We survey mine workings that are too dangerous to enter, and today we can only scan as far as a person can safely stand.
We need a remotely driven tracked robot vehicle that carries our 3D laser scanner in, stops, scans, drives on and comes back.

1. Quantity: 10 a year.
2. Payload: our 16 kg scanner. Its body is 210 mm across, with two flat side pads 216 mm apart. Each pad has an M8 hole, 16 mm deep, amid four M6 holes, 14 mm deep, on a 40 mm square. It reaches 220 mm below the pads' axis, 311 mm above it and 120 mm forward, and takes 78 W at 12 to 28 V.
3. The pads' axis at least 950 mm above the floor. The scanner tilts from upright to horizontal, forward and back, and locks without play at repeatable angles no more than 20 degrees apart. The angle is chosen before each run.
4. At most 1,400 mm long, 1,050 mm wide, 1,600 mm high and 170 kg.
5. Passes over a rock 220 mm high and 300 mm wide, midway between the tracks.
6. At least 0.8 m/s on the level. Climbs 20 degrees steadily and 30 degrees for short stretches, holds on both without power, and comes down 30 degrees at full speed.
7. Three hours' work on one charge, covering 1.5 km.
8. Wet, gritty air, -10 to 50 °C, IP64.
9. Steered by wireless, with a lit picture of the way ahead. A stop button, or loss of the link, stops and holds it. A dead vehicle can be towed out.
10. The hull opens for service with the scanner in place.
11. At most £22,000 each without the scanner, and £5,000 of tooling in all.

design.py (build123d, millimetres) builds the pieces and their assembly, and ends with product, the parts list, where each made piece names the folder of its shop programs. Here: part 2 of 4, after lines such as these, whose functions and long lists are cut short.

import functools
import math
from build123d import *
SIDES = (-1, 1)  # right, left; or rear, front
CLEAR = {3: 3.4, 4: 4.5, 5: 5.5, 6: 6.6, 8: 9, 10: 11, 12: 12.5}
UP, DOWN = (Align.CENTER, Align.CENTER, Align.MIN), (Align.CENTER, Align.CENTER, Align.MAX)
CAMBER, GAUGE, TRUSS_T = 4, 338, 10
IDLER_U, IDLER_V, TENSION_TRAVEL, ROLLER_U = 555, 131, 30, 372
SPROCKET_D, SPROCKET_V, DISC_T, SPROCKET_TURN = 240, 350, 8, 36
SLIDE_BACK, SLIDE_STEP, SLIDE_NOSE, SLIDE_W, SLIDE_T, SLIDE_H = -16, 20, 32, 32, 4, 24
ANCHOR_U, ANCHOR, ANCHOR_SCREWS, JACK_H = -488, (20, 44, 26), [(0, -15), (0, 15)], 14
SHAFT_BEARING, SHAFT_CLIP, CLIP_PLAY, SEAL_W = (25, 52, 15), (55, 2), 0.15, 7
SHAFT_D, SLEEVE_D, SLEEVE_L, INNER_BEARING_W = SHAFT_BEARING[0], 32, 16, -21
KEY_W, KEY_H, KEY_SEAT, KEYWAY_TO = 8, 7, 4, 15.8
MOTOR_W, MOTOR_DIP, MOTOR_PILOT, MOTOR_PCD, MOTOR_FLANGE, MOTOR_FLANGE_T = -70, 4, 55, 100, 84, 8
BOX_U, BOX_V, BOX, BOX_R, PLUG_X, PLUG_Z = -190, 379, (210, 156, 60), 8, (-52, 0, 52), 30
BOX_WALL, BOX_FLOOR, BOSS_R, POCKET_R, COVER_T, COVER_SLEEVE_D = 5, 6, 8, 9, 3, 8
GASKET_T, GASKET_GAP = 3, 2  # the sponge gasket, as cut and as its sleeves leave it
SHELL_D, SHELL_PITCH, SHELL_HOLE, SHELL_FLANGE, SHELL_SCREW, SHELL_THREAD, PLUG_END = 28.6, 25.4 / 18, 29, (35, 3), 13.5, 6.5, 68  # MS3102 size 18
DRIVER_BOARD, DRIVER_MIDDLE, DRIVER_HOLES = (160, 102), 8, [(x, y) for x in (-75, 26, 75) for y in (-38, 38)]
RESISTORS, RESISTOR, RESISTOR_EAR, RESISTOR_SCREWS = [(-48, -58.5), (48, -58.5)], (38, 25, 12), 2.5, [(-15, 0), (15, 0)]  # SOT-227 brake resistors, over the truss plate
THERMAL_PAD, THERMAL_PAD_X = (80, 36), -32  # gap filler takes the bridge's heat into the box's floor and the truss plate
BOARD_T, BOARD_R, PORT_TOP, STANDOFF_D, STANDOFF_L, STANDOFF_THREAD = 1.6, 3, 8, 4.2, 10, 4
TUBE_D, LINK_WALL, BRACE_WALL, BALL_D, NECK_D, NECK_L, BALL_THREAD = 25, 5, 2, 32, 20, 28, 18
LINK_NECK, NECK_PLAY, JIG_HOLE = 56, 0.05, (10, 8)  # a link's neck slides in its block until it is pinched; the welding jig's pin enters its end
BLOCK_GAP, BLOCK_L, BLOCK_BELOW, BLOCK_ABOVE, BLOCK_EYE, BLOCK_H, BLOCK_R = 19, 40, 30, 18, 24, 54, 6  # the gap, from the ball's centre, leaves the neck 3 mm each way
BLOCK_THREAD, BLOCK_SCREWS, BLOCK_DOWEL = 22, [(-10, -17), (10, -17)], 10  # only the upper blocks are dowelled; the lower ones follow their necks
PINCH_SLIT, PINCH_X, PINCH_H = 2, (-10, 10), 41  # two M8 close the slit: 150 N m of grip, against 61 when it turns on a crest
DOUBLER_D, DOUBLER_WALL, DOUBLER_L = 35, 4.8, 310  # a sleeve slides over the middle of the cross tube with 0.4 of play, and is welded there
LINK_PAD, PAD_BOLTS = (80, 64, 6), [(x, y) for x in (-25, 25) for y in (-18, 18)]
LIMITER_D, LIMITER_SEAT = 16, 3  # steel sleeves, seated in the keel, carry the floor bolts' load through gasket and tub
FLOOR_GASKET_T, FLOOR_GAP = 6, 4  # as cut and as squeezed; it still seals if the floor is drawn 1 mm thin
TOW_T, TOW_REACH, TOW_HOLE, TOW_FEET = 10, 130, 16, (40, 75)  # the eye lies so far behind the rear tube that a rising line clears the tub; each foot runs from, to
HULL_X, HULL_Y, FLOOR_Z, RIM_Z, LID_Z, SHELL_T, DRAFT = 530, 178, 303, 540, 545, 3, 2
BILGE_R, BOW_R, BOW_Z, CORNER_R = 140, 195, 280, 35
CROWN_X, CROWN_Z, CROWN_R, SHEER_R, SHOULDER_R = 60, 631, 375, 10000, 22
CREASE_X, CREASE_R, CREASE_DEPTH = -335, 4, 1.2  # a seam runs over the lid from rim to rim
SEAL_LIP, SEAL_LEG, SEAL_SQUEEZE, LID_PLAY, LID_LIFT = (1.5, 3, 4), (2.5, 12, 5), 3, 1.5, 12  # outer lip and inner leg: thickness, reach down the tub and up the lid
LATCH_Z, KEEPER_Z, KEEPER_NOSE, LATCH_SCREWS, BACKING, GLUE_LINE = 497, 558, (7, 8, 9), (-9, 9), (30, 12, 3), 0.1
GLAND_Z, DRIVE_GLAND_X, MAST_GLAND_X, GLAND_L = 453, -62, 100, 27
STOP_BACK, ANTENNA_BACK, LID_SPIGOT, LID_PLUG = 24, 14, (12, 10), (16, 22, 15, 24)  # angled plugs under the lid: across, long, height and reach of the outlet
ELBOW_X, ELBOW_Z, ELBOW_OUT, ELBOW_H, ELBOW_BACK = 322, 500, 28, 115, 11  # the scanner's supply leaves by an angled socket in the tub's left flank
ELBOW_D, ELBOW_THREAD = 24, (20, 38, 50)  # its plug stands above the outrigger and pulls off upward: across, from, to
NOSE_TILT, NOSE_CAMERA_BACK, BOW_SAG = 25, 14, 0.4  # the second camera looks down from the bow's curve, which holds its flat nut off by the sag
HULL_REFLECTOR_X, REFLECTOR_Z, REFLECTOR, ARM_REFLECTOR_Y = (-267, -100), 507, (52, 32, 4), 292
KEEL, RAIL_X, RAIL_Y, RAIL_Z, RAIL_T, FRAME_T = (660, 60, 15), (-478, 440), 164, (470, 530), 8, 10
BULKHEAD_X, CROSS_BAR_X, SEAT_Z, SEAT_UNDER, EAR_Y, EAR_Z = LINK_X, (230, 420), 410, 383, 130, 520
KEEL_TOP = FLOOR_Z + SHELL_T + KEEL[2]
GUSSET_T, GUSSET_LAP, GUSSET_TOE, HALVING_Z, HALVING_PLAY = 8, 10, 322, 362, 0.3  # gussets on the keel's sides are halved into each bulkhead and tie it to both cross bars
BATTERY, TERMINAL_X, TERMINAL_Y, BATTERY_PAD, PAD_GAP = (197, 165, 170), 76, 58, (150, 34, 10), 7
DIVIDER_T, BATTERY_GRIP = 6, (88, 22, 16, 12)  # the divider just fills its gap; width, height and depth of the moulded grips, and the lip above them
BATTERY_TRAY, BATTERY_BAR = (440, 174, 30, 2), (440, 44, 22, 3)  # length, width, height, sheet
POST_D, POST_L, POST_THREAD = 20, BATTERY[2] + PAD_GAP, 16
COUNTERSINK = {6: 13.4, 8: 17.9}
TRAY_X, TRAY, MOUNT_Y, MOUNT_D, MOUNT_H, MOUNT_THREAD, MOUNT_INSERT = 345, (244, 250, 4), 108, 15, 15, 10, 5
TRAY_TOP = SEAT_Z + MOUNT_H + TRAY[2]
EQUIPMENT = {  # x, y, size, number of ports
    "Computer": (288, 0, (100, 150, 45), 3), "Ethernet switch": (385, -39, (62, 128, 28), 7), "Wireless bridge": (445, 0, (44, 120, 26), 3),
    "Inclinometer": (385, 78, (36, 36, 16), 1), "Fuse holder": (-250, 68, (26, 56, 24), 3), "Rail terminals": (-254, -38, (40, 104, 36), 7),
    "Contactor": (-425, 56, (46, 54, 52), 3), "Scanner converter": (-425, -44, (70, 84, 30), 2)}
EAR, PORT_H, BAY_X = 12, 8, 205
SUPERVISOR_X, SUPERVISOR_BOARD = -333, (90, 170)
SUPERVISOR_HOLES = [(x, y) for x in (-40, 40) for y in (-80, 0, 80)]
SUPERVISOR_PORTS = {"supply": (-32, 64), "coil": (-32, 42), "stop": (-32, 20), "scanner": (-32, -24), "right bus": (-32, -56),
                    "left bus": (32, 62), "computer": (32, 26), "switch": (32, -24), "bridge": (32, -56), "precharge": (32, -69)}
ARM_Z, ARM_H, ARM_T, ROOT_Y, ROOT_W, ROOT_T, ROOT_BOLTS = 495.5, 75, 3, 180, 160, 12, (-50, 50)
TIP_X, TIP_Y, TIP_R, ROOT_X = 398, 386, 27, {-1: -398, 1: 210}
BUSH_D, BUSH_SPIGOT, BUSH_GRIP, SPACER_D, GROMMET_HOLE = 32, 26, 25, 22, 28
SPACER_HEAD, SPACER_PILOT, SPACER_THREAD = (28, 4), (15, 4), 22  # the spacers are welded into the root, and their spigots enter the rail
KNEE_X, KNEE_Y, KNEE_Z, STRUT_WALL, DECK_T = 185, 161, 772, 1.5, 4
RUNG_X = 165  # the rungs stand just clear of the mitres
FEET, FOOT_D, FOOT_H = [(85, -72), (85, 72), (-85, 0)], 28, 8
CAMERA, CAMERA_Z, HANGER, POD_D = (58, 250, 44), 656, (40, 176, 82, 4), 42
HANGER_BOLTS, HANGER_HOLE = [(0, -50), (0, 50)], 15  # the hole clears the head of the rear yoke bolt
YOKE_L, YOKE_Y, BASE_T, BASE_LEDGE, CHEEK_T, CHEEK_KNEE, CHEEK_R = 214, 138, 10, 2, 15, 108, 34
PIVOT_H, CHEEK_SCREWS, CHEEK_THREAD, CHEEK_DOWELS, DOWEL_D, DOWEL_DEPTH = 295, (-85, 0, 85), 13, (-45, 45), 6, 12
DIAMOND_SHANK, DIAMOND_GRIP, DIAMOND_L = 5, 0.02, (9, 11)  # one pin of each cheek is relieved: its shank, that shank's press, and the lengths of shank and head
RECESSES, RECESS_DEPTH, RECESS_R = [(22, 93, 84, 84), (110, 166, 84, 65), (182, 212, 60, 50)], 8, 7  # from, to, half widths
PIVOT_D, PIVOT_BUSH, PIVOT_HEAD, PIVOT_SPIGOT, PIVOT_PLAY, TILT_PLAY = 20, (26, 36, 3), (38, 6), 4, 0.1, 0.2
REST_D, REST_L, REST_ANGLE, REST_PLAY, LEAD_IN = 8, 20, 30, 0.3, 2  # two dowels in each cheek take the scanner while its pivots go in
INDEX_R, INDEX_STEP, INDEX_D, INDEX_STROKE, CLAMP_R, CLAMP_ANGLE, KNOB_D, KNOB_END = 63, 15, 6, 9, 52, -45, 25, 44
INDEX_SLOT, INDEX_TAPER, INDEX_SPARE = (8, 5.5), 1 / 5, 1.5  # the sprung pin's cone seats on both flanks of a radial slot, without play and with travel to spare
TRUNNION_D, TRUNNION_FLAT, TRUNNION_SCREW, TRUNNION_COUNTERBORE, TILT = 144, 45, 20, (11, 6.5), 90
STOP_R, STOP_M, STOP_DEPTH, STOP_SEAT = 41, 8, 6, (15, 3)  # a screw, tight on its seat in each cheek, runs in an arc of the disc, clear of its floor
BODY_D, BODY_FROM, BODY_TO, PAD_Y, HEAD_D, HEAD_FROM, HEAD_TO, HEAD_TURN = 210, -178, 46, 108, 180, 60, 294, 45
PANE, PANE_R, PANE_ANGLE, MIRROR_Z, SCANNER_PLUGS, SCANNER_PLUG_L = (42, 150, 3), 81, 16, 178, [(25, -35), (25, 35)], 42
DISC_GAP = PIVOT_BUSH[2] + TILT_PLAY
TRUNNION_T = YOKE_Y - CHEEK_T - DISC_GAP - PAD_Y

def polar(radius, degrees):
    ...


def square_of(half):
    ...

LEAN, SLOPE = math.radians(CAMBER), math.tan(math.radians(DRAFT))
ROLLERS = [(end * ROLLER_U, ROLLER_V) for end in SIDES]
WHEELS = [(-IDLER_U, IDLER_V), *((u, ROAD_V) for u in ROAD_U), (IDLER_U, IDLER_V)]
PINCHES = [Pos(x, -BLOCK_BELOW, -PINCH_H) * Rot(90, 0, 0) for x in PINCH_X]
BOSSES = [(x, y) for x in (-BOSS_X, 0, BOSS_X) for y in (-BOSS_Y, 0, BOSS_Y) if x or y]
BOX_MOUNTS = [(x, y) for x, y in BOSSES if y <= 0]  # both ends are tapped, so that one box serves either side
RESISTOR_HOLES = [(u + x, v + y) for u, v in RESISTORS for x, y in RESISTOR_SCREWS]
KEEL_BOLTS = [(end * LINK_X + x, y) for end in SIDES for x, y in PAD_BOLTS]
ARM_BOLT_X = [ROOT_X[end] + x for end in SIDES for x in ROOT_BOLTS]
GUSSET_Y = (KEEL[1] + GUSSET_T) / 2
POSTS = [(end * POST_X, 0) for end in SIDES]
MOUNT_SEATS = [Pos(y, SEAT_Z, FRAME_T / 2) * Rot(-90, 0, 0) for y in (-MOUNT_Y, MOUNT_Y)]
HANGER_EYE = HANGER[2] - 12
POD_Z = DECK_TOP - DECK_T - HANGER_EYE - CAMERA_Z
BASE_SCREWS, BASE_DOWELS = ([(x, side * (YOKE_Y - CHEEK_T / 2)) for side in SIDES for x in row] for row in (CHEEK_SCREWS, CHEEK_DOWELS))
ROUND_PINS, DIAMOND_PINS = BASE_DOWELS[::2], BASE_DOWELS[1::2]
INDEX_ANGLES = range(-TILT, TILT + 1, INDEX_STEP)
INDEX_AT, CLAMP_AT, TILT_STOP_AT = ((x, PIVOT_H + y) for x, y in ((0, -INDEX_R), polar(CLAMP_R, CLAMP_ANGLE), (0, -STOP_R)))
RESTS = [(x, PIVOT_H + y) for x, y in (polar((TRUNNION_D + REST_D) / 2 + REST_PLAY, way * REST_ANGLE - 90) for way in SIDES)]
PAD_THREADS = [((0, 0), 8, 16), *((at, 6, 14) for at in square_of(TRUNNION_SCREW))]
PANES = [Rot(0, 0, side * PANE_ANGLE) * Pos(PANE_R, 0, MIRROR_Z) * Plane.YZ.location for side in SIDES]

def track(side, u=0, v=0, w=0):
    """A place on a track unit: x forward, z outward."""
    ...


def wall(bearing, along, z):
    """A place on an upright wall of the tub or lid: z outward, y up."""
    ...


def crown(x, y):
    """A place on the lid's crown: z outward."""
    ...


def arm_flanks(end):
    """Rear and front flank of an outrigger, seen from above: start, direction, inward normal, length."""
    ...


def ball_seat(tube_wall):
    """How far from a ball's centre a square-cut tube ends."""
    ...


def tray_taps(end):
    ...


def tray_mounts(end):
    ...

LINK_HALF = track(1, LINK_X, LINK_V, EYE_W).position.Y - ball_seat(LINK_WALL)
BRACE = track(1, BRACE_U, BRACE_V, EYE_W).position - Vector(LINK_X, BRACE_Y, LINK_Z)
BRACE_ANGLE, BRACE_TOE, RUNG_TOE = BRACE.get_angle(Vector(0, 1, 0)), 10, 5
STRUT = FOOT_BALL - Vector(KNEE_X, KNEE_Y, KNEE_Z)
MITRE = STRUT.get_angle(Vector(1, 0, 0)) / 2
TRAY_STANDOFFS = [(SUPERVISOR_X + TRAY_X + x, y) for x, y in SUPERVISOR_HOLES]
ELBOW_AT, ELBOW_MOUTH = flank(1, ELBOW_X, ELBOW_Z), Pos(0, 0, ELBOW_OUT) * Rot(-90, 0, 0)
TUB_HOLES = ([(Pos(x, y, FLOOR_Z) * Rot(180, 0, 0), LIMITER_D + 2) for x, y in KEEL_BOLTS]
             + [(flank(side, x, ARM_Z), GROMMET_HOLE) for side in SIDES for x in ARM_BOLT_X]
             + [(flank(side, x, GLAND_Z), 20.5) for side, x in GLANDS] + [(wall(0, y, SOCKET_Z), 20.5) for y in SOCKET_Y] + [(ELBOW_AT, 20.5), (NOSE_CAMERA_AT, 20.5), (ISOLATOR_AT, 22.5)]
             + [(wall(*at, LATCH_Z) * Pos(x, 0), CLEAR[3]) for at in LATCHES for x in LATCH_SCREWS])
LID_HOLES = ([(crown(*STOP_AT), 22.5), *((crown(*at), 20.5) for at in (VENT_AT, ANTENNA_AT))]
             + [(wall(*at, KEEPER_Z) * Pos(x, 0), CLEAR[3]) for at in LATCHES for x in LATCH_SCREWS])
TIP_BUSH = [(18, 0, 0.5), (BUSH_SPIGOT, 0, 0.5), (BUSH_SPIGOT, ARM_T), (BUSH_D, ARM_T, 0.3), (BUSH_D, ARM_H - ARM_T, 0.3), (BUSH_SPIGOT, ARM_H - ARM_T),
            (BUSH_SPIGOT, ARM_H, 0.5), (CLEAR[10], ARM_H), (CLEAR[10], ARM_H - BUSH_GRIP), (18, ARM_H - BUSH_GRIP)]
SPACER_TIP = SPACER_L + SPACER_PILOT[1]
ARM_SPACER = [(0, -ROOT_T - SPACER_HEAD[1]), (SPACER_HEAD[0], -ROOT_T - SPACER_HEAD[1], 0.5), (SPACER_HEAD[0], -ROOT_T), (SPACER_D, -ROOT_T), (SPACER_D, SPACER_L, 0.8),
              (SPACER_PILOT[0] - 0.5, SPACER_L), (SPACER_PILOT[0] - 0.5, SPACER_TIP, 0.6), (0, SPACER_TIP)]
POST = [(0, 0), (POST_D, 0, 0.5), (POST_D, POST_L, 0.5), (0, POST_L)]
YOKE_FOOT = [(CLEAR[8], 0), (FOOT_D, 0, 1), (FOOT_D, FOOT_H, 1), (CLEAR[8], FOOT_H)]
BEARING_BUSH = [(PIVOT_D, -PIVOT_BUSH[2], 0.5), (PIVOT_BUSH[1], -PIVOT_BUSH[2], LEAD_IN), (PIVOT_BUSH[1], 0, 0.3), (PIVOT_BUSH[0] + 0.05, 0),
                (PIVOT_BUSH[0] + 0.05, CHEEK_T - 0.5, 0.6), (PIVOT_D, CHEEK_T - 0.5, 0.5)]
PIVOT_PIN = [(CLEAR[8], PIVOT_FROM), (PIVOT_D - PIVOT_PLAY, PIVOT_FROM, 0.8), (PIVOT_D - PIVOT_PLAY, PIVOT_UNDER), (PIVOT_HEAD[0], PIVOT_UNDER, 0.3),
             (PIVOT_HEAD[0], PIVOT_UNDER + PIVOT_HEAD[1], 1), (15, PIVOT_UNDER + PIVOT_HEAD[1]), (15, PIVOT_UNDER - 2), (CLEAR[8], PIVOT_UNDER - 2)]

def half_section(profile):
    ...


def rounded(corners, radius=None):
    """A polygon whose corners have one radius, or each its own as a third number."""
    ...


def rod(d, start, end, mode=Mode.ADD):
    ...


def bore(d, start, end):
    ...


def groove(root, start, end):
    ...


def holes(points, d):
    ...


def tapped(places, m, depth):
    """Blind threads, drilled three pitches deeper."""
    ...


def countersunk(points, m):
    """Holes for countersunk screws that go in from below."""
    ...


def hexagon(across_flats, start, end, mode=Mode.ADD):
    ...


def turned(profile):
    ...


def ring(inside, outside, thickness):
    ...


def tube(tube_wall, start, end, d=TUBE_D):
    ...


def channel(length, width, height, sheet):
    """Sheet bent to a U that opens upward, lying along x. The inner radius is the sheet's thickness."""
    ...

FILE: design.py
# Driver box: z runs from the truss plate toward the hull

def box_pocket():
    """The pocket's outline, which swerves round the screw bosses."""
    x, y, deep = BOX[0] / 2 - BOX_WALL, BOX[1] / 2 - BOX_WALL, 2 * BOSS_R - BOX_WALL - 1
    foot, crest, corner = BOSS_R + deep - 2, BOSS_R - 2, 2 * BOSS_R + 1
    half = [(crest, deep - y), (foot, -y), (x - corner, -y), (x, corner - y), (x, -foot), (x - deep, -crest), (x - deep, crest), (x, foot), (x, y - deep)]
    return rounded(half + [(-a, b) for a, b in half[::-1]], POCKET_R)


def make_driver_box():
    with BuildPart() as part:
        with BuildSketch():
            RectangleRounded(*BOX[:2], BOX_R)
        extrude(amount=BOX[2])
        with BuildSketch(Plane.XY.offset(BOX_FLOOR)):
            add(box_pocket())
        extrude(amount=BOX[2], mode=Mode.SUBTRACT)
        seats = [Pos(x, BOX[1] / 2, PLUG_Z) * Rot(-90, 0, 0) for x in PLUG_X]
        with Locations(*seats):
            bore(SHELL_HOLE, -2 * BOSS_R, 0)
        tapped([seat * Pos(x, y) for seat in seats for x, y in square_of(SHELL_SCREW)], 3, SHELL_THREAD)
        tapped([(x, y, BOX[2]) for x, y in BOSSES], 4, 10)
        tapped([Pos(x, y) * Rot(180, 0, 0) for x, y in BOX_MOUNTS], 6, 12)
        holes(DRIVER_HOLES, STANDOFF_D)
        holes(RESISTOR_HOLES, 4)
    return part.part


def make_brake_resistor():
    length, width, height = RESISTOR
    with BuildPart() as part:
        with BuildSketch():
            RectangleRounded(length, width, 4)
        extrude(amount=RESISTOR_EAR)
        Box(length - 17, width, height - 2, align=UP)
        with GridLocations(12, 1, 2, 1):
            rod(8, 0, height)
        holes(RESISTOR_SCREWS, CLEAR[4])
    return part.part


def make_thermal_pad():
    with BuildPart() as part:
        with BuildSketch():
            RectangleRounded(*THERMAL_PAD, 4)
        extrude(amount=STANDOFF_L - BOX_FLOOR)
    return part.part


def make_box_gasket():
    with BuildPart() as part:
        with BuildSketch():
            RectangleRounded(*BOX[:2], BOX_R)
            add(box_pocket(), mode=Mode.SUBTRACT)
        extrude(amount=GASKET_T)
        holes(BOSSES, COVER_SLEEVE_D)
    return part.part


def make_box_cover():
    with BuildPart() as part:
        with BuildSketch():
            RectangleRounded(*BOX[:2], BOX_R)
        extrude(amount=COVER_T)
        holes(BOSSES, CLEAR[4])
    return part.part


def bare_board(size, screws, middle=0):
    with BuildPart() as part:
        with BuildSketch():
            with Locations((0, middle)):
                RectangleRounded(*size, BOARD_R)
        extrude(amount=BOARD_T)
        holes(screws, 3.2)
    return part.part


def make_driver_board():
    return bare_board(DRIVER_BOARD, DRIVER_HOLES, DRIVER_MIDDLE)


def make_supervisor_board():
    return bare_board(SUPERVISOR_BOARD, SUPERVISOR_HOLES)


def make_standoff():
    with BuildPart() as part:
        rod(STANDOFF_D, 0, STANDOFF_L)
        bore(3, STANDOFF_L - STANDOFF_THREAD, STANDOFF_L)
    return part.part


def make_drive_socket():
    with BuildPart() as part:
        with BuildSketch():
            RectangleRounded(SHELL_FLANGE[0], SHELL_FLANGE[0], 4)
        extrude(amount=SHELL_FLANGE[1])
        rod(SHELL_D, -14, 20)
        holes(square_of(SHELL_SCREW), 3.2)
    return part.part


def make_drive_plug():
    with BuildPart() as part:
        revolve(half_section([(SHELL_D, 8), (34, 8, 1), (34, 30, 1), (27, 30), (27, 50), (30, 50), (30, 60, 1), (22, 60), (14, PLUG_END), (0, PLUG_END), (0, 20), (SHELL_D, 20)]), Axis.Z)
        with PolarLocations(18, 12):
            bore(4, 12, 27)
    return part.part


# Link frames

def make_cross_tube():
    with BuildPart() as part:
        tube(LINK_WALL, -LINK_HALF, LINK_HALF)
    return part.part


def make_tube_doubler():
    with BuildPart() as part:
        tube(DOUBLER_WALL, -DOUBLER_L / 2, DOUBLER_L / 2, DOUBLER_D)
    return part.part


def make_brace():
    with BuildPart() as part:
        tube(BRACE_WALL, BRACE_TOE, BRACE.length - ball_seat(BRACE_WALL))
        Cylinder(DOUBLER_D / 2, 6 * TUBE_D, rotation=(0, 90 - BRACE_ANGLE, 0), mode=Mode.SUBTRACT)
    return part.part


def necked_ball(d, neck):
    Sphere(BALL_D / 2)
    revolve(half_section([(0, 0), (d, 0), (d, neck, 0.5), (0, neck)]), Axis.Z)


def make_link_ball():
    with BuildPart() as part:
        necked_ball(NECK_D - NECK_PLAY, LINK_NECK)
        bore(JIG_HOLE[0], LINK_NECK - JIG_HOLE[1], LINK_NECK)
    return part.part


def make_strut_ball():
    with BuildPart() as part:
        necked_ball(NECK_D, NECK_L)
        tapped([(0, 0, NECK_L)], 10, BALL_THREAD)
    return part.part


def block_outline():
    with BuildSketch(Plane.YZ) as sketch:
        add(rounded([(-BLOCK_BELOW, 0, 1), (-BLOCK_BELOW, -BLOCK_H, BLOCK_R), (BLOCK_ABOVE, -BLOCK_H, BLOCK_R), (BLOCK_ABOVE, 0, 1)]))
    return sketch.sketch


def make_link_block():
    with BuildPart() as part:
        extrude(block_outline(), BLOCK_L / 2, both=True)
        holes([Pos(0, 0, -BLOCK_EYE) * Rot(0, 90, 0)], NECK_D)
        chamfer(part.edges().filter_by(GeomType.CIRCLE).filter_by(lambda e: abs(2 * e.radius - NECK_D) < 0.01), 0.5)
        with Locations((0, 0, -BLOCK_EYE)):
            Box(BLOCK_L, PINCH_SLIT, BLOCK_H, align=DOWN, mode=Mode.SUBTRACT)
        with Locations(*PINCHES):
            Hole(8 / 2)
            bore(CLEAR[8], -BLOCK_BELOW, 0)
        tapped(BLOCK_SCREWS, 10, BLOCK_THREAD)
        bore(DOWEL_D, -BLOCK_DOWEL, 0)
    return part.part


def floor_pad(thickness, hole_d):
    with BuildPart() as part:
        with BuildSketch():
            RectangleRounded(*LINK_PAD[:2], 8)
        extrude(amount=thickness)
        holes(PAD_BOLTS, hole_d)
    return part.part


def make_link_pad():
    return floor_pad(LINK_PAD[2], CLEAR[8])


def make_floor_gasket():
    return floor_pad(FLOOR_GASKET_T, LIMITER_D)


def make_tow_eye():
    """A forked plate whose feet stand on the rear tube, with x toward the line. The fork leaves the floor bolts free."""
    (inner, outer), tip = TOW_FEET, TOW_REACH + 22
    with BuildPart() as part:
        extrude(rounded([(0, -outer), (tip, -22, 20), (tip, 22, 20), (0, outer), (0, inner), (85, 12, 8), (85, -12, 8), (0, -inner)]), TOW_T / 2, both=True)
        holes([(TOW_REACH, 0)], TOW_HOLE)
    return part.part


# Hull

@functools.cache
def tub_body(inset=0, above=0):
    """All that the tub's skin encloses, so far inside it, carried on above the rim."""
    def tapered(half, bottom, radius):
        low, high = half - inset - (RIM_Z - bottom - inset) * SLOPE, half - inset + above * SLOPE
        return rounded([(-low, bottom + inset, radius - inset), (low, bottom + inset, radius - inset), (high, RIM_Z + above), (-high, RIM_Z + above)])

    def on_bow(edge):
        across = edge.geom_type == GeomType.LINE and abs(edge.tangent_at(0).Y) > 0.99 and edge.center().Z > FLOOR_Z + BILGE_R
        return abs(edge.center().X) > HULL_X / 2 and edge.center().Z < RIM_Z + above - 1 and not across

    with BuildPart() as part:
        extrude(Plane.YZ * tapered(HULL_Y, FLOOR_Z, BILGE_R), HULL_X + 10, both=True)
        extrude(Plane.XZ * tapered(HULL_X, BOW_Z, BOW_R), HULL_Y + 10, both=True, mode=Mode.INTERSECT)
        fillet(part.edges().filter_by(on_bow), CORNER_R - inset)
    return part.part


def crease_path():
    """The centre line of the lid's seam, a little outside the skin."""
    proud, low, top = CREASE_R - CREASE_DEPTH, LID_Z - 20, crown(CREASE_X, 0).position.Z
    with BuildSketch() as section:
        Polygon(*((s * (HULL_Y + proud - (z - LID_Z) * SLOPE), z) for s, z in ((-1, low), (1, low), (1, top + 10), (-1, top + 10))), align=None)
        with Locations((0, top - CROWN_R)):
            Circle(CROWN_R + proud, mode=Mode.INTERSECT)
        fillet(section.vertices().filter_by(lambda v: v.Y > LID_Z and abs(v.X) > 1), SHOULDER_R + proud)
    return Plane.YZ.offset(CREASE_X) * Wire(section.edges().sort_by(Axis.Y)[1:])


@functools.cache
def lid_body(inset=0, below=0):
    """All that the lid's skin encloses, so far inside it, carried on below the rim."""
    with BuildPart() as part:
        for x in (-HULL_X - 50, CROWN_X, HULL_X + 50):
            with BuildSketch(Plane(crown(x, 0) * Pos(0, 0, -CROWN_R) * Plane.YZ.location)):
                with BuildLine():
                    arc = CenterArc((0, 0), CROWN_R - inset, 40, 100)
                    Line(arc @ 0, arc @ 1)
                make_face()
        loft()
        for z in (LID_Z - below, CROWN_Z + 5):
            less = inset + (z - LID_Z) * SLOPE
            with BuildSketch(Plane.XY.offset(z)):
                RectangleRounded(2 * (HULL_X - less), 2 * (HULL_Y - less), CORNER_R - less)
        loft(ruled=True, mode=Mode.INTERSECT)
        fillet(part.faces().sort_by(Axis.Z)[-1].edges(), SHOULDER_R - inset)
        path = crease_path()
        with BuildSketch(Plane(path @ 0, z_dir=path % 0)):
            Circle(CREASE_R + inset)
        sweep(path=path, mode=Mode.SUBTRACT)
    return part.part


def shell(outside, inside, drilled):
    with BuildPart() as part:
        add(outside)
        add(inside, mode=Mode.SUBTRACT)
        for d in {d for _, d in drilled}:
            with Locations(*(place for place, size in drilled if size == d)):
                bore(d, -2 * SHELL_T, SHELL_T)
    return part.part


def make_tub():
    return shell(tub_body(), tub_body(SHELL_T, 1), TUB_HOLES)


def make_lid():
    return shell(lid_body(), lid_body(SHELL_T, 1), LID_HOLES)


def make_rim_seal():
    """An H profile, joined into a ring. It is glued to the tub; its inner leg leads the lid into a groove with play each way."""
    def band(outer, inner, start, end, mode):
        with BuildSketch(Plane.XY.offset(start)) as sketch:
            RectangleRounded(2 * (HULL_X + outer), 2 * (HULL_Y + outer), CORNER_R + outer)
            RectangleRounded(2 * (HULL_X - inner), 2 * (HULL_Y - inner), CORNER_R - inner, mode=Mode.SUBTRACT)
        extrude(sketch.sketch, end - start, mode=mode)

    with BuildPart() as part:
        inner = SHELL_T + LID_PLAY + SEAL_LEG[0]
        band(-SHELL_T - LID_PLAY, inner, RIM_Z - SEAL_LEG[1], LID_Z + SEAL_LEG[2], Mode.ADD)
        chamfer(part.faces().sort_by(Axis.Z)[-1].outer_wire().edges(), LID_PLAY)
        band(LID_PLAY + SEAL_LIP[0], inner, RIM_Z - SEAL_LIP[1], LID_Z + SEAL_SQUEEZE / 2, Mode.ADD)
        band(LID_PLAY + SEAL_LIP[0], -LID_PLAY, LID_Z, LID_Z + SEAL_LIP[2], Mode.ADD)
        band(-0.3, SHELL_T - 0.2, RIM_Z - SEAL_LEG[1], RIM_Z - SEAL_SQUEEZE / 2, Mode.SUBTRACT)
    return part.part


def make_latch():
    hook = (wall(0, 0, LATCH_Z).inverse() * wall(0, 0, KEEPER_Z) * Pos(0, KEEPER_NOSE[1] / 2, 7)).position.Y
    with BuildPart() as part:
        with BuildSketch():
            with Locations((0, 12)):
                RectangleRounded(27, 42, 3)
        extrude(amount=1.5)
        with BuildSketch(Plane.YZ):
            add(rounded([(-12, 8, 0.8), (8, 5), (8, 1.5), (31, 1.5), (31, 11, 4), (6, 11), (-12, 10.5, 0.8)]))
        extrude(amount=5, both=True)
        with BuildSketch(Plane.XY.offset(3.5)):
            with Locations((0, 20)):
                RectangleRounded(11.6, hook - 18, 1.8, align=(Align.CENTER, Align.MIN))
            with Locations((0, 24)):
                Rectangle(8, hook - 24, align=(Align.CENTER, Align.MIN), mode=Mode.SUBTRACT)
        extrude(amount=2)
        holes([(x, 0) for x in LATCH_SCREWS], CLEAR[3])
    return part.part


def make_keeper():
    with BuildPart() as part:
        with BuildSketch():
            RectangleRounded(27, 13, 3)
        extrude(amount=1.5)
        Box(*KEEPER_NOSE, align=UP)
        holes([(x, 0) for x in LATCH_SCREWS], CLEAR[3])
    return part.part


def make_backing_plate():
    with BuildPart() as part:
        with BuildSketch():
            RectangleRounded(*BACKING[:2], 2)
        extrude(amount=BACKING[2])
        holes([(x, 0) for x in LATCH_SCREWS], 3)
    return part.part


def make_gland():
    with BuildPart() as part:
        revolve(half_section([(0, -10), (20, -10), (20, 8), (23, 8), (23, 20), (16, GLAND_L), (0, GLAND_L)]), Axis.Z)
        hexagon(24, 0, 4)
        hexagon(24, 8, 18)
        Hole(11.2 / 2)
    return part.part


def panel_part(thread, behind, outside, plugged=False):
    """A round fitting that passes through a wall: its threaded body, and its outside as (diameter, height, chamfer)."""
    back = [(0, -behind - LID_SPIGOT[1]), (LID_SPIGOT[0], -behind - LID_SPIGOT[1]), (LID_SPIGOT[0], -behind)] if plugged else [(0, -behind)]
    return turned([*back, (thread - 2, -behind), (thread - 2, -11), (thread, -11), (thread, 0), *outside, (0, outside[-1][1])])


def make_nose_socket():
    return panel_part(20, 22, [(38, 0), (38, 4, 1), (28, 4), (28, 8), (34, 8, 1), (34, 24, 3), (10, 24), (10, 28)])


def make_nose_camera():
    return panel_part(20, NOSE_CAMERA_BACK, [(30, 0), (30, 6), (42, 6, 1), (42, 36, 2), (30, 36), (30, 33)])


def make_stop_button():
    return panel_part(22, STOP_BACK, [(30, 0), (30, 10, 1), (20, 10), (20, 24), (44, 26), (44, 35), (36, 41), (20, 44)], True)


def make_vent():
    return panel_part(20, 12, [(30, 0), (30, 4), (48, 4), (48, 13), (38, 19)])


def make_antenna():
    return panel_part(20, ANTENNA_BACK, [(28, 0), (28, 10, 2), (15, 10), (14, 34), (9, 38), (7, 92)], True)


def make_lid_plug():
    """It hangs from a fitting's back, with its outlet toward +x."""
    with BuildPart() as part:
        rod(LID_PLUG[0], -LID_PLUG[1], -0.5)
        chamfer(part.edges().group_by(Axis.Z)[0], 1)
        with Locations(Pos(0, 0, -LID_PLUG[2]) * Rot(0, 90, 0)):
            rod(9, 0, LID_PLUG[3])
        bore(LID_SPIGOT[0], -LID_SPIGOT[1], 0)
    return part.part


def make_scanner_socket():
    """An angled panel socket, whose mouth points along +y."""
    d, start, end = ELBOW_THREAD
    with BuildPart() as part:
        revolve(half_section([(0, -ELBOW_BACK), (20, -ELBOW_BACK), (20, 0), (28, 0), (28, 4, 1), (ELBOW_D, 4), (ELBOW_D, ELBOW_OUT + 11, 3), (0, ELBOW_OUT + 11)]), Axis.Z)
        with Locations(ELBOW_MOUTH):
            rod(d - 2, 0, start)
            rod(d, start, end)
    return part.part


def make_supply_plug():
    d, start, end = ELBOW_THREAD
    with BuildPart() as part:
        revolve(half_section([(d, start), (d + 6, start, 1), (d + 6, end + 6, 1), (18, end + 6), (18, end + 26), (16, end + 26), (10, ELBOW_H), (0, ELBOW_H), (0, end), (d, end)]), Axis.Z)
        with PolarLocations(d / 2 + 4, 12):
            bore(4, start + 3, end + 3)
    return part.part


def make_isolator():
    with BuildPart() as part:
        add(panel_part(22, 36, [(40, 0), (40, 6, 1), (18, 6), (18, 12)]))
        with Locations((0, 0, 12)):
            Box(40, 9, 12, align=UP)
    return part.part


def make_reflector():
    with BuildPart() as part:
        with BuildSketch():
            RectangleRounded(*REFLECTOR[:2], 4)
        extrude(amount=REFLECTOR[2])
        chamfer(part.edges().group_by(Axis.Z)[-1], 1)
    return part.part


# Cradle and equipment

def make_keel():
    with BuildPart() as part:
        with BuildSketch():
            RectangleRounded(*KEEL[:2], 6)
            with GridLocations(190, 1, 2, 1):
                SlotOverall(160, 30, mode=Mode.SUBTRACT)
        extrude(amount=KEEL[2])
        holes(KEEL_BOLTS, 8)
        with Locations(*KEEL_BOLTS):
            bore(LIMITER_D, 0, LIMITER_SEAT)
        countersunk(POSTS, 8)
    return part.part


def make_rail():
    middle = sum(RAIL_Z) / 2
    with BuildPart() as part:
        with BuildSketch():
            with Locations((sum(RAIL_X) / 2, middle)):
                RectangleRounded(RAIL_X[1] - RAIL_X[0], RAIL_Z[1] - RAIL_Z[0], 6)
            with Locations((-125, middle), (45, middle)):
                SlotOverall(140, 26, mode=Mode.SUBTRACT)
        extrude(amount=RAIL_T)
        holes([(x, ARM_Z) for x in ARM_BOLT_X], SPACER_PILOT[0])
        holes([(ELBOW_X, ELBOW_Z)], 24)
    return part.part


def cross_frame(lower_edge, seats=()):
    edge = [*lower_edge, (RAIL_Y - RAIL_T, EAR_Z), (EAR_Y, EAR_Z, 4), (EAR_Y, SEAT_Z, 8)]
    with BuildPart() as part:
        extrude(rounded(edge + [(-y, *rest) for y, *rest in edge[::-1]]), FRAME_T)
        if seats:
            tapped(seats, 5, MOUNT_THREAD)
    return part.part


def make_bulkhead():
    inner, outer = (GUSSET_Y + way * (GUSSET_T + HALVING_PLAY) / 2 for way in SIDES)
    return cross_frame([(inner, KEEL_TOP), (inner, HALVING_Z), (outer, HALVING_Z), (outer, KEEL_TOP), (100, 336, 30), (RAIL_Y - RAIL_T, 398, 30)])


def make_gusset():
    start, end, foot = CROSS_BAR_X[0] + FRAME_T / 2, CROSS_BAR_X[1] - FRAME_T / 2, KEEL_TOP - GUSSET_LAP
    with BuildPart() as part:
        with BuildSketch():
            add(rounded([(start, foot, 3), (GUSSET_TOE, foot, 10), (end, SEAT_UNDER), (end, SEAT_Z), (start, SEAT_Z)]))
            with Locations((BULKHEAD_X, HALVING_Z)):
                Rectangle(FRAME_T + HALVING_PLAY, SEAT_Z, align=(Align.CENTER, Align.MIN), mode=Mode.SUBTRACT)
        extrude(amount=GUSSET_T)
    return part.part


def make_cross_bar():
    return cross_frame([(140, SEAT_UNDER, 10), (RAIL_Y - RAIL_T, 405, 10)], seats=MOUNT_SEATS)


def battery_channel(size):
    with BuildPart() as part:
        add(channel(*size))
        holes(POSTS, CLEAR[8])
    return part.part


def make_battery_tray():
    return battery_channel(BATTERY_TRAY)


def make_battery_bar():
    return battery_channel(BATTERY_BAR)


def sponge_strip(thickness):
    with BuildPart() as part:
        with BuildSketch():
            RectangleRounded(*BATTERY_PAD[:2], 3)
        extrude(amount=thickness)
    return part.part


def make_battery_pad():
    return sponge_strip(BATTERY_PAD[2])


def make_battery_divider():
    return sponge_strip(DIVIDER_T)


def make_battery_post():
    with BuildPart() as part:
        revolve(half_section(POST), Axis.Z)
        tapped([Pos(0, 0, POST_L), Rot(180, 0, 0)], 8, POST_THREAD)
    return part.part


def make_battery():
    with BuildPart() as part:
        with BuildSketch():
            RectangleRounded(*BATTERY[:2], 5)
        extrude(amount=BATTERY[2])
        with Locations(*((end * TERMINAL_X, TERMINAL_Y, BATTERY[2] - 12) for end in SIDES)):
            Box(46, 50, 12, align=UP, mode=Mode.SUBTRACT)
            rod(16, 0, 12)
        width, height, depth, lip = BATTERY_GRIP
        with Locations(*((0, side * (BATTERY[1] - depth) / 2, BATTERY[2] - lip) for side in SIDES)):
            Box(width, depth, height, align=DOWN, mode=Mode.SUBTRACT)
    return part.part


def equipment_tray(end, standoffs=()):
    with BuildPart() as part:
        with BuildSketch():
            RectangleRounded(*TRAY[:2], 6)
        extrude(amount=TRAY[2])
        holes(tray_mounts(end), CLEAR[5])
        holes(tray_taps(end), 4)
        if standoffs:
            holes(standoffs, STANDOFF_D)
    return part.part


def make_front_tray():
    return equipment_tray(1)


def make_rear_tray():
    return equipment_tray(-1, TRAY_STANDOFFS)


def make_rubber_mount():
    with BuildPart() as part:
        rod(MOUNT_D, 0, MOUNT_H)
        rod(5, -8, 0)
        bore(5, MOUNT_H - MOUNT_INSERT, MOUNT_H)
    return part.part


def port_places(name):
    _, _, size, count = EQUIPMENT[name]
    return [Vector(0, size[1] * ((k + 0.5) / count - 0.5), size[2]) for k in range(count)]


def make_equipment(name, fins=False):
    """A bought case with two fixing ears, and a row of plugs or terminals on top."""
    size = EQUIPMENT[name][2]
    with BuildPart() as part:
        Box(*size, align=UP)
        fillet(part.edges().filter_by(Axis.Z), 3)
        Box(min(size[0] - 6, 40), size[1] + 2 * EAR, 2, align=UP)
        holes([(0, side * (size[1] + EAR) / 2) for side in SIDES], CLEAR[4])
        if fins:
            with Locations(*((way * x, 0, size[2]) for way in SIDES for x in range(14, size[0] // 2 - 4, 7))):
                Box(4, size[1], 8, align=DOWN, mode=Mode.SUBTRACT)
        with Locations(*port_places(name)):
            Box(14, 13, PORT_H, align=UP)
    return part.part


# Outriggers: x forward, y outward from the root

def arm_skin(end):
    tip, flanks = arm_flanks(end)
    nose = (flanks[0][1] + flanks[1][1]).normalized()
    with BuildPart() as part:
        with BuildSketch():
            with BuildLine():
                for start, along, inward, length in flanks:
                    Polyline(start + along * length, start, start + inward * ARM_T, start + inward * ARM_T + along * length)
                for radius in (TIP_R, TIP_R - ARM_T):
                    ThreePointArc(tip - flanks[0][2] * radius, tip + nose * radius, tip - flanks[1][2] * radius)
            make_face()
        extrude(amount=ARM_H / 2 - ARM_T, both=True)
    return part.part


def arm_plate(end):
    tip, flanks = arm_flanks(end)
    touch = [tip - inward * TIP_R for _, _, inward, _ in flanks]
    with BuildPart() as part:
        with BuildSketch():
            with BuildLine():
                Polyline(touch[0], (-ROOT_W / 2, ROOT_T), (-ROOT_W / 2, 0), (ROOT_W / 2, 0), (ROOT_W / 2, ROOT_T), touch[1])
                ThreePointArc(touch[1], tip + (flanks[0][1] + flanks[1][1]).normalized() * TIP_R, touch[0])
            make_face()
        extrude(amount=ARM_T, dir=(0, 0, 1))
        holes([tip], BUSH_SPIGOT + 0.4)
    return part.part


def make_front_arm_skin():
    return arm_skin(1)


def make_rear_arm_skin():
    return arm_skin(-1)


def make_front_arm_plate():
    return arm_plate(1)


def make_rear_arm_plate():
    return arm_plate(-1)


def make_arm_root():
    with BuildPart() as part:
        Box(ROOT_W, ARM_H - 2 * ARM_T, ROOT_T, align=UP)
        holes([(x, 0) for x in ROOT_BOLTS], SPACER_D + 0.3)
    return part.part


def make_tip_bush():
    return turned(TIP_BUSH)


def make_arm_spacer():
    with BuildPart() as part:
        revolve(half_section(ARM_SPACER), Axis.Z)
        tapped([(0, 0, SPACER_TIP)], 10, SPACER_THREAD)
    return part.part


def make_grommet():
    tight = SPACER_D - 1
    with BuildPart() as part:
        revolve(half_section([(tight, -SHELL_T - 2), (GROMMET_HOLE + 2, -SHELL_T - 2, 0.8), (GROMMET_HOLE + 2, -SHELL_T), (GROMMET_HOLE, -SHELL_T),
                              (GROMMET_HOLE, 0), (GROMMET_HOLE + 4, 0), (GROMMET_HOLE + 4, 2, 1), (tight, 2)]), Axis.Z)
    return part.part


# Platform: each tube lies along x, with +y toward the inside of its knee

def mitre(x, way):
    split(bisect_by=Plane((x, 0, 0), z_dir=(way, -math.tan(math.radians(MITRE)), 0)), keep=Keep.TOP)


def make_strut():
    with BuildPart() as part:
        tube(STRUT_WALL, -TUBE_D, STRUT.length - ball_seat(STRUT_WALL))
        mitre(0, 1)
    return part.part


def make_side_tube():
    with BuildPart() as part:
        tube(STRUT_WALL, -KNEE_X - TUBE_D, KNEE_X + TUBE_D)
        for end in SIDES:
            mitre(end * KNEE_X, -end)
    return part.part


def make_platform_rung():
    with BuildPart() as part:
        tube(STRUT_WALL, RUNG_TOE - KNEE_Y, KNEE_Y - RUNG_TOE)
        holes([(side * KNEE_Y, 0) for side in SIDES], TUBE_D)
    return part.part


def make_deck():
    with BuildPart() as part:
        with BuildSketch():
            RectangleRounded(2 * RUNG_X + 2, 2 * KNEE_Y + 2, 4)
        extrude(amount=DECK_T)
        holes(FEET, CLEAR[8])
        holes([(FEET[-1][0] + x, y) for x, y in HANGER_BOLTS], CLEAR[6])
    return part.part


def make_camera_hanger():
    with BuildPart() as part:
        add(channel(*HANGER))
        Hole(HANGER_HOLE / 2)
        holes(HANGER_BOLTS, CLEAR[6])
        holes([Pos(0, 0, HANGER_EYE) * Rot(90, 0, 0)], CLEAR[6])
    return part.part

def make_camera():
    """A driving camera between two work lamps; it looks along +x."""
    with BuildPart() as part:
        Box(*CAMERA, align=UP)
        fillet(part.edges(), 10)
        with Locations(*((0, side * (HANGER[1] + POD_D) / 2, CAMERA[2] / 2) for side in SIDES)):
            Box(CAMERA[0] - 8, POD_D, POD_Z + POD_D / 2 + 2 - CAMERA[2] / 2, align=UP)
        fillet(part.edges().group_by(Axis.Z)[-1], 9)
        with Locations(*(Pos(CAMERA[0] / 2 - 4, side * (HANGER[1] + POD_D) / 2, POD_Z - 4) * Rot(0, 90, 0) for side in SIDES), Pos(CAMERA[0] / 2, 0, CAMERA[2] / 2) * Rot(0, 90, 0)):
            rod(32, -4, 6)
            bore(26, 3, 6)
        with Locations(*(Pos(0, side * HANGER[1] / 2, POD_Z) * Rot(side * 90, 0, 0) for side in SIDES)):
            bore(6, -14, 0)
    return part.part


# Tilt yoke: a cheek's z runs outward, its y up from the base

def make_yoke_foot():
    return turned(YOKE_FOOT)


def make_yoke_base():
    with BuildPart() as part:
        Box(YOKE_L, 2 * (YOKE_Y + BASE_LEDGE), BASE_T, align=UP)
        holes(FEET, 8)
        holes(ROUND_PINS, DOWEL_D)
        holes(DIAMOND_PINS, DIAMOND_SHANK)
        countersunk(BASE_SCREWS, 6)
    return part.part


def cheek_edge(x):
    return Pos(x, 0, CHEEK_T / 2) * Rot(90, 0, 0)


def make_yoke_cheek():
    knee = Vector(YOKE_L / 2, CHEEK_KNEE)
    span = Vector(0, PIVOT_H) - knee
    side = span.rotate(Axis.Z, -math.degrees(math.asin(CHEEK_R / span.length)))
    apex = knee.Y - knee.X * side.Y / side.X
    with BuildPart() as part:
        extrude(rounded([(-knee.X, 0), (knee.X, 0), (knee.X, knee.Y, 20), (0, apex, CHEEK_R), (-knee.X, knee.Y, 20)]), CHEEK_T)
        with BuildSketch(Plane.XY.offset(CHEEK_T)):
            for low, high, below, above in RECESSES:
                add(rounded([(-below, low), (below, low), (above, high), (-above, high)], RECESS_R))
        extrude(amount=-RECESS_DEPTH, mode=Mode.SUBTRACT)
        holes([(0, PIVOT_H)], PIVOT_BUSH[0])
        holes([INDEX_AT], 12)
        holes([CLAMP_AT], 8)
        with Locations((*TILT_STOP_AT, CHEEK_T)):
            CounterBoreHole(STOP_M / 2, STOP_SEAT[0] / 2, STOP_SEAT[1])
        with Locations(*RESTS):
            bore(REST_D, 0, REST_L / 2)
        tapped([cheek_edge(x) for x in CHEEK_SCREWS], 6, CHEEK_THREAD)
        with Locations(*(cheek_edge(x) for x in CHEEK_DOWELS)):
            bore(DOWEL_D, -DOWEL_DEPTH, 0)
    return part.part


def make_pivot_bush():
    return turned(BEARING_BUSH)


def make_pivot_pin():
    return turned(PIVOT_PIN)


def stop_slot():
    with BuildSketch() as sketch:
        SlotArc(Edge.make_circle(STOP_R, start_angle=-90 - TILT, end_angle=TILT - 90), STOP_M + 0.4)
    return sketch.sketch


def index_slot():
    """The slot at the middle station; the others are turned from it."""
    with BuildSketch() as sketch:
        with Locations((0, -INDEX_R)):
            SlotOverall(*INDEX_SLOT, rotation=90)
    return sketch.sketch


def make_trunnion_disc():
    with BuildPart() as part:
        with BuildSketch() as outline:
            Circle(TRUNNION_D / 2)
            split(bisect_by=Plane.XZ.offset(-TRUNNION_FLAT), keep=Keep.TOP)
            fillet(outline.vertices().group_by(Axis.Y)[-1], 10)
        extrude(amount=TRUNNION_T)
        chamfer(part.edges().group_by(Axis.Z)[-1], LEAD_IN)
        with Locations((0, 0, TRUNNION_T)):
            CounterBoreHole(CLEAR[8] / 2, PIVOT_D / 2, PIVOT_SPIGOT)
            with Locations(*square_of(TRUNNION_SCREW)):
                CounterBoreHole(CLEAR[6] / 2, TRUNNION_COUNTERBORE[0] / 2, TRUNNION_COUNTERBORE[1])
        with BuildSketch():
            with Locations(*(Rot(0, 0, angle) for angle in INDEX_ANGLES)):
                add(index_slot())
        extrude(amount=TRUNNION_T, mode=Mode.SUBTRACT)
        with BuildSketch(Plane.XY.offset(TRUNNION_T)):
            add(stop_slot())
        extrude(amount=-STOP_DEPTH, mode=Mode.SUBTRACT)
    return part.part


def make_plunger_body():
    with BuildPart() as part:
        rod(12, -CHEEK_T, 0)
        hexagon(14, 0, 6)
        rod(12, 6, 22)
        Hole(INDEX_D / 2)
        bore(9, -8 - INDEX_SPARE, 6)
    return part.part


def knob(start):
    revolve(half_section([(0, start), (13, start), (14, KNOB_END - 12), (KNOB_D, KNOB_END - 10, 1), (KNOB_D, KNOB_END - 2), (KNOB_D - 8, KNOB_END), (0, KNOB_END)]), Axis.Z)


def make_index_pin():
    d, seat, tip = INDEX_D - 0.01, -CHEEK_T - DISC_GAP, -CHEEK_T - INDEX_STROKE
    with BuildPart() as part:
        revolve(half_section([(0, tip), (INDEX_SLOT[1] - (seat - tip) * INDEX_TAPER, tip, 0.4), (d, seat + (d - INDEX_SLOT[1]) / INDEX_TAPER), (d, 22), (0, 22)]), Axis.Z)
        rod(8.8, -8, 6 - INDEX_STROKE)
        knob(22)
    return part.part


def make_clamp_knob():
    with BuildPart() as part:
        rod(8, -CHEEK_T - DISC_GAP, 22)
        knob(22)
        with PolarLocations(KNOB_D / 2 + 2, 6):
            bore(8, KNOB_END - 12, KNOB_END)
    return part.part


def pad(side):
    return Plane((0, side * PAD_Y, 0), (-side, 0, 0), (0, side, 0)).location


def make_scanner_body():
    front = BODY_D / 2 + 15
    with BuildPart() as part:
        revolve(half_section([(0, BODY_FROM), (BODY_D, BODY_FROM, 4), (BODY_D, BODY_TO), (HEAD_D + 6, HEAD_FROM - 1), (100.1, HEAD_FROM - 1), (100.1, 30),
                              (120, 30), (120, 20), (0, 20)]), Axis.Z)
        with Locations(*(pad(side) for side in SIDES)):
            rod(76, -14, 0)
        with BuildSketch(Plane.YZ.offset(front)):  # the handle rail, with its grip and tab
            add(rounded([(-30, BODY_FROM - 4), (-13, BODY_FROM - 4), (-13, BODY_FROM - 42), (13, BODY_FROM - 42), (13, BODY_FROM - 4), (30, BODY_FROM - 4), (30, 42), (-30, 42)], 3))
        extrude(amount=-8)
        with Locations((front - 8, 0, (BODY_FROM + 46) / 2)):
            Box(16, 60, 38 - BODY_FROM, align=(Align.MAX, Align.CENTER, Align.CENTER))
        with BuildSketch(Plane.YZ.offset(front)):
            with Locations((0, -112)):
                RectangleRounded(40, 96, 5)
        extrude(amount=-9, mode=Mode.SUBTRACT)
        with Locations(*(Pos(front, y, z) * Rot(0, 90, 0) for y, z in [(0, 26), (0, 10), *((y, z) for y in (-25, 25) for z in (32, -52, -150))])):
            bore(6, -2, 0)
        with Locations(*(Rot(0, 0, a) * Pos(BODY_D / 2, 0, z) * Rot(0, 90, 0) for a in (-42, 42, -138, 138) for z in (-10, -115))):
            rod(11, -2, 1.5)
        with Locations(*((x, y, BODY_FROM) for x, y in [(0, -78), (0, 78), (-70, 0)])):
            rod(30, -10, 0)
        with Locations(*((x, y, BODY_FROM) for x, y in SCANNER_PLUGS)):
            rod(18, -12, 0)
        for at, m, depth in PAD_THREADS:
            with Locations(*(pad(side) * Pos(*at) for side in SIDES)):
                bore(m, -depth, 0)
    return part.part


def make_scanner_head():
    with BuildPart() as part:
        revolve(half_section([(0, 20.2), (119, 20.2), (119, 29.8), (100, 29.8), (100, HEAD_FROM), (HEAD_D, HEAD_FROM, 1), (HEAD_D, HEAD_TO, 3), (0, HEAD_TO)]), Axis.Z)
        groove(HEAD_D - 2, HEAD_TO - 24, HEAD_TO - 22)
        bore(HEAD_D - 28, HEAD_FROM + 30, HEAD_TO - 28)
        with Locations((34, 0, HEAD_TO)):
            rod(78, 0, 17)
        chamfer(part.edges().group_by(Axis.Z)[-1], 2)
        for depth, less in ((0, 0), (-12, 4)):
            with BuildSketch(*(Plane(place).offset(depth) for place in PANES)):
                RectangleRounded(PANE[0] - less, PANE[1] - less, 6 - less / 2)
            extrude(amount=25, mode=Mode.SUBTRACT)
        with Locations((0, 0, HEAD_TO - 12)):
            with PolarLocations(HEAD_D / 2, 36):
                Box(4, 9, 7, mode=Mode.SUBTRACT)
        with Locations(*(Rot(0, 0, a) * Pos(HEAD_D / 2, 0, z) * Rot(0, 90, 0) for a in (-155, 155) for z in (92, 166, 256))):
            rod(10, -2, 2)
        with Locations(Pos(0, 0, MIRROR_Z) * Rot(90, 0, 0)):
            bore(10.1, -HEAD_D / 2 + 6, HEAD_D / 2 - 6)
    return part.part


def make_scanner_window():
    with BuildPart() as part:
        with BuildSketch():
            RectangleRounded(*PANE[:2], 6)
        extrude(amount=PANE[2])
    return part.part


def make_scanner_mirror():
    with BuildPart() as part:
        with BuildSketch():
            RegularPolygon(52, 3)
        extrude(amount=44, both=True)
        Cylinder(5, HEAD_D - 12.2)
    return part.part


def make_scanner_plug():
    return turned([(0, -SCANNER_PLUG_L), (12, -SCANNER_PLUG_L), (18, -26), (24, -26, 1), (24, -3, 1), (18, -3), (18, -12), (0, -12)])


# Standard parts

CAP_HEAD = {3: 5.5, 4: 7, 5: 8.5, 6: 10, 8: 13, 10: 16}
BUTTON_HEAD = {3: (5.7, 1.65), 4: (7.6, 2.2), 5: (9.5, 2.75), 6: (10.5, 3.3), 8: (14, 4.4)}
FLATS = {6: 10, 10: 16, 12: 18}
LOCKNUT = {6: (5.2, 7), 10: (8.4, 11.4), 12: (10.8, 14.4)}


@functools.cache
def cap_screw(m, length):
    with BuildPart() as part:
        revolve(half_section([(0, -length), (m, -length, 0.4), (m, 0), (CAP_HEAD[m], 0), (CAP_HEAD[m], m, m / 12), (0, m)]), Axis.Z)
        hexagon(0.8 * m, m / 2, m, Mode.SUBTRACT)
    return part.part


@functools.cache
def button_screw(m, length):
    d, h = BUTTON_HEAD[m]
    with BuildPart() as part:
        revolve(half_section([(0, -length), (m, -length, 0.4), (m, 0), (d, 0), (d, 0.15 * h), (0.85 * d, 0.5 * h), (0.5 * d, h), (0, h)]), Axis.Z)
        hexagon(0.4 * d, h / 2, h, Mode.SUBTRACT)
    return part.part


def countersunk_screw(m, length):
    with BuildPart() as part:
        revolve(half_section([(0, -length), (m, -length, 0.4), (m, (m - COUNTERSINK[m]) / 2), (COUNTERSINK[m], 0), (0, 0)]), Axis.Z)
        hexagon(m / 2 + 1, -0.4 * m, 0, Mode.SUBTRACT)
    return part.part


def hex_bolt(m, length):
    with BuildPart() as part:
        rod(m, -length, 0)
        hexagon(FLATS[m], 0, 0.64 * m)
    return part.part


def nut(m, across_flats, height, collar=0):
    with BuildPart() as part:
        hexagon(across_flats, 0, height)
        if collar:
            rod(0.9 * across_flats, height, collar)
        Hole(m / 2)
    return part.part


def locknut(m):
    return nut(m, FLATS[m], *LOCKNUT[m])


def pin(d, length):
    return turned([(0, 0), (d, 0, 0.6), (d, length, 0.6), (0, length)])


def make_diamond_pin():
    """It stands on its shoulder. The head is relieved along x, and locates by two lands across y."""
    shank, (below, above) = DIAMOND_SHANK + DIAMOND_GRIP, DIAMOND_L
    with BuildPart() as part:
        revolve(half_section([(0, -below), (shank, -below, 0.5), (shank, 0), (DOWEL_D, 0), (DOWEL_D, above, 0.6), (0, above)]), Axis.Z)
        with BuildSketch():
            Circle(DOWEL_D)
            Polygon((0.45 * DOWEL_D, 0), (0, 0.7 * DOWEL_D), (-0.45 * DOWEL_D, 0), (0, -0.7 * DOWEL_D), align=None, mode=Mode.SUBTRACT)
        extrude(amount=above, mode=Mode.SUBTRACT)
    return part.part


def bearing_rings(size, race):
    (inside, outside, width), edge = size, 0.5
    return (turned([(inside, 0, edge), (race, 0), (race, width), (inside, width, edge)]),
            turned([(race + 0.6, 0), (outside, 0, edge), (outside, width, edge), (race + 0.6, width)]))


def circlip(d, thickness):
    with BuildPart() as part:
        add(ring(0.82 * d, d, thickness))
        Box(d, d / 5, thickness, align=(Align.MIN, Align.CENTER, Align.MIN), mode=Mode.SUBTRACT)
    return part.part


def key(length):
    with BuildPart() as part:
        with BuildSketch():
            SlotOverall(length, KEY_W)
        extrude(amount=KEY_H)
    return part.part


def o_ring(inside, cord):
    with BuildPart() as part:
        Torus((inside + cord) / 2, cord / 2)
    return part.part


def make_shaft_seal():
    d = SHAFT_BEARING[1]
    return turned([(d - 5, 0), (d, 0, 0.5), (d, SEAL_W), (SLEEVE_D, SEAL_W), (SLEEVE_D + 2, 4), (SLEEVE_D, 1.5), (SLEEVE_D + 5, 1), (SLEEVE_D + 5, 5), (d - 5, 5)])


# Cables

def curved(d, finish, corners, first_on="frame", radius=60):
    """A cable along a line whose corners are rounded as widely as their legs allow."""
    points = [Vector(c) for c in corners]
    legs = [b - a for a, b in zip(points, points[1:])]
    ways = [leg.normalized() for leg in legs]
    turns = [0, *(math.tan(math.radians(a.get_angle(b)) / 2) for a, b in zip(ways, ways[1:])), 0]
    room = [leg.length / max(turns[k] + turns[k + 1], 1e-6) for k, leg in enumerate(legs)]
    stops = [(points[0], ways[0])]
    for k in range(1, len(legs)):
        reach = turns[k] * min(radius, room[k - 1], room[k])
        stops += [(points[k] - ways[k - 1] * reach, ways[k - 1]), (points[k] + ways[k] * reach, ways[k])]
    stops.append((points[-1], ways[-1]))
    stops = [s for s, after in zip(stops, stops[1:]) if (after[0] - s[0]).length > 1] + stops[-1:]
    return {"d": d, "finish": finish, "through": [[first_on if k == 0 else "frame", list(p), list(way)] for k, (p, way) in enumerate(stops)]}


def at_height(point, z):
    return Vector(Vector(point).X, Vector(point).Y, z)


def arch(start, end, z, *between):
    """Corners of a lead that rises from one terminal and comes down on another."""
    return [start, at_height(start, z), *((x, y, z) for x, y in between), at_height(end, z), end]


def from_wall(place, depth, turn, z, end, *between):
    """Corners of a lead from the back of a fitting in the tub or lid to a terminal."""
    corner = spot(place, 0, 0, -depth - turn)
    return [spot(place, 0, 0, -depth), *arch(corner, end, z, *between)]


def port(name, k):
    return Vector(*EQUIPMENT[name][:2], TRAY_TOP + PORT_H) + port_places(name)[k]


def board_port(name, dy=0):
    x, y = SUPERVISOR_PORTS[name]
    return Vector(SUPERVISOR_X + x, y + dy, TRAY_TOP - TRAY[2] + STANDOFF_L + BOARD_T + PORT_TOP)


def out_of_hull(start, z, inside, gland, *outside):
    """Corners from a terminal, down beside the batteries and out through a gland in the flank."""
    return [*arch(start, spot(gland, 0, 0, -54), z, *inside), spot(gland, 0, 0, GLAND_L + 42), *outside]


def coil(place, radius, pitch, first, quarters):
    """Corners round a place's x axis, a quarter of a turn apart."""
    return [spot(place, pitch * k / 4, *polar(radius * math.sqrt(2), first + 90 * k)) for k in range(quarters)]


def spot(place, *xyz):
    return (place * Pos(*xyz)).position


if __name__ == "__main__":
    FLIP, X, Y, Z = Rot(180, 0, 0), Vector(1, 0, 0), Vector(0, 1, 0), Vector(0, 0, 1)
    HANDS = ("right", "left")

    def axis_of(place):
        return Plane(place).z_dir

    def aimed(origin, x, y):
        return Plane(origin, x, x.cross(y)).location

    # Track units
    outward = [axis_of(track(s)) for s in SIDES]
    facing = [track(s, w=-TRUSS_T / 2) * Rot(90 + 90 * s, 0, 0) for s in SIDES]
    wheels = [track(s, u, v) for s in SIDES for u, v in WHEELS]
    rollers = [track(s, u, v) for s in SIDES for u, v in ROLLERS]
    stations = wheels + rollers
    sliding = (0, len(WHEELS))
    backs = [p * Pos(0, 0, -TRUSS_T - (SLIDE_T if k in sliding else 0)) * FLIP for k, p in enumerate(stations)]
    anchors = [track(s, ANCHOR_U, IDLER_V, -TRUSS_T) for s in SIDES]
    jacks = [a * Pos(0, 0, -JACK_H) * Rot(0, 90, 0) for a in anchors]
    drives = [track(s, 0, SPROCKET_V) * Rot(0, 0, s * MOTOR_DIP) for s in SIDES]
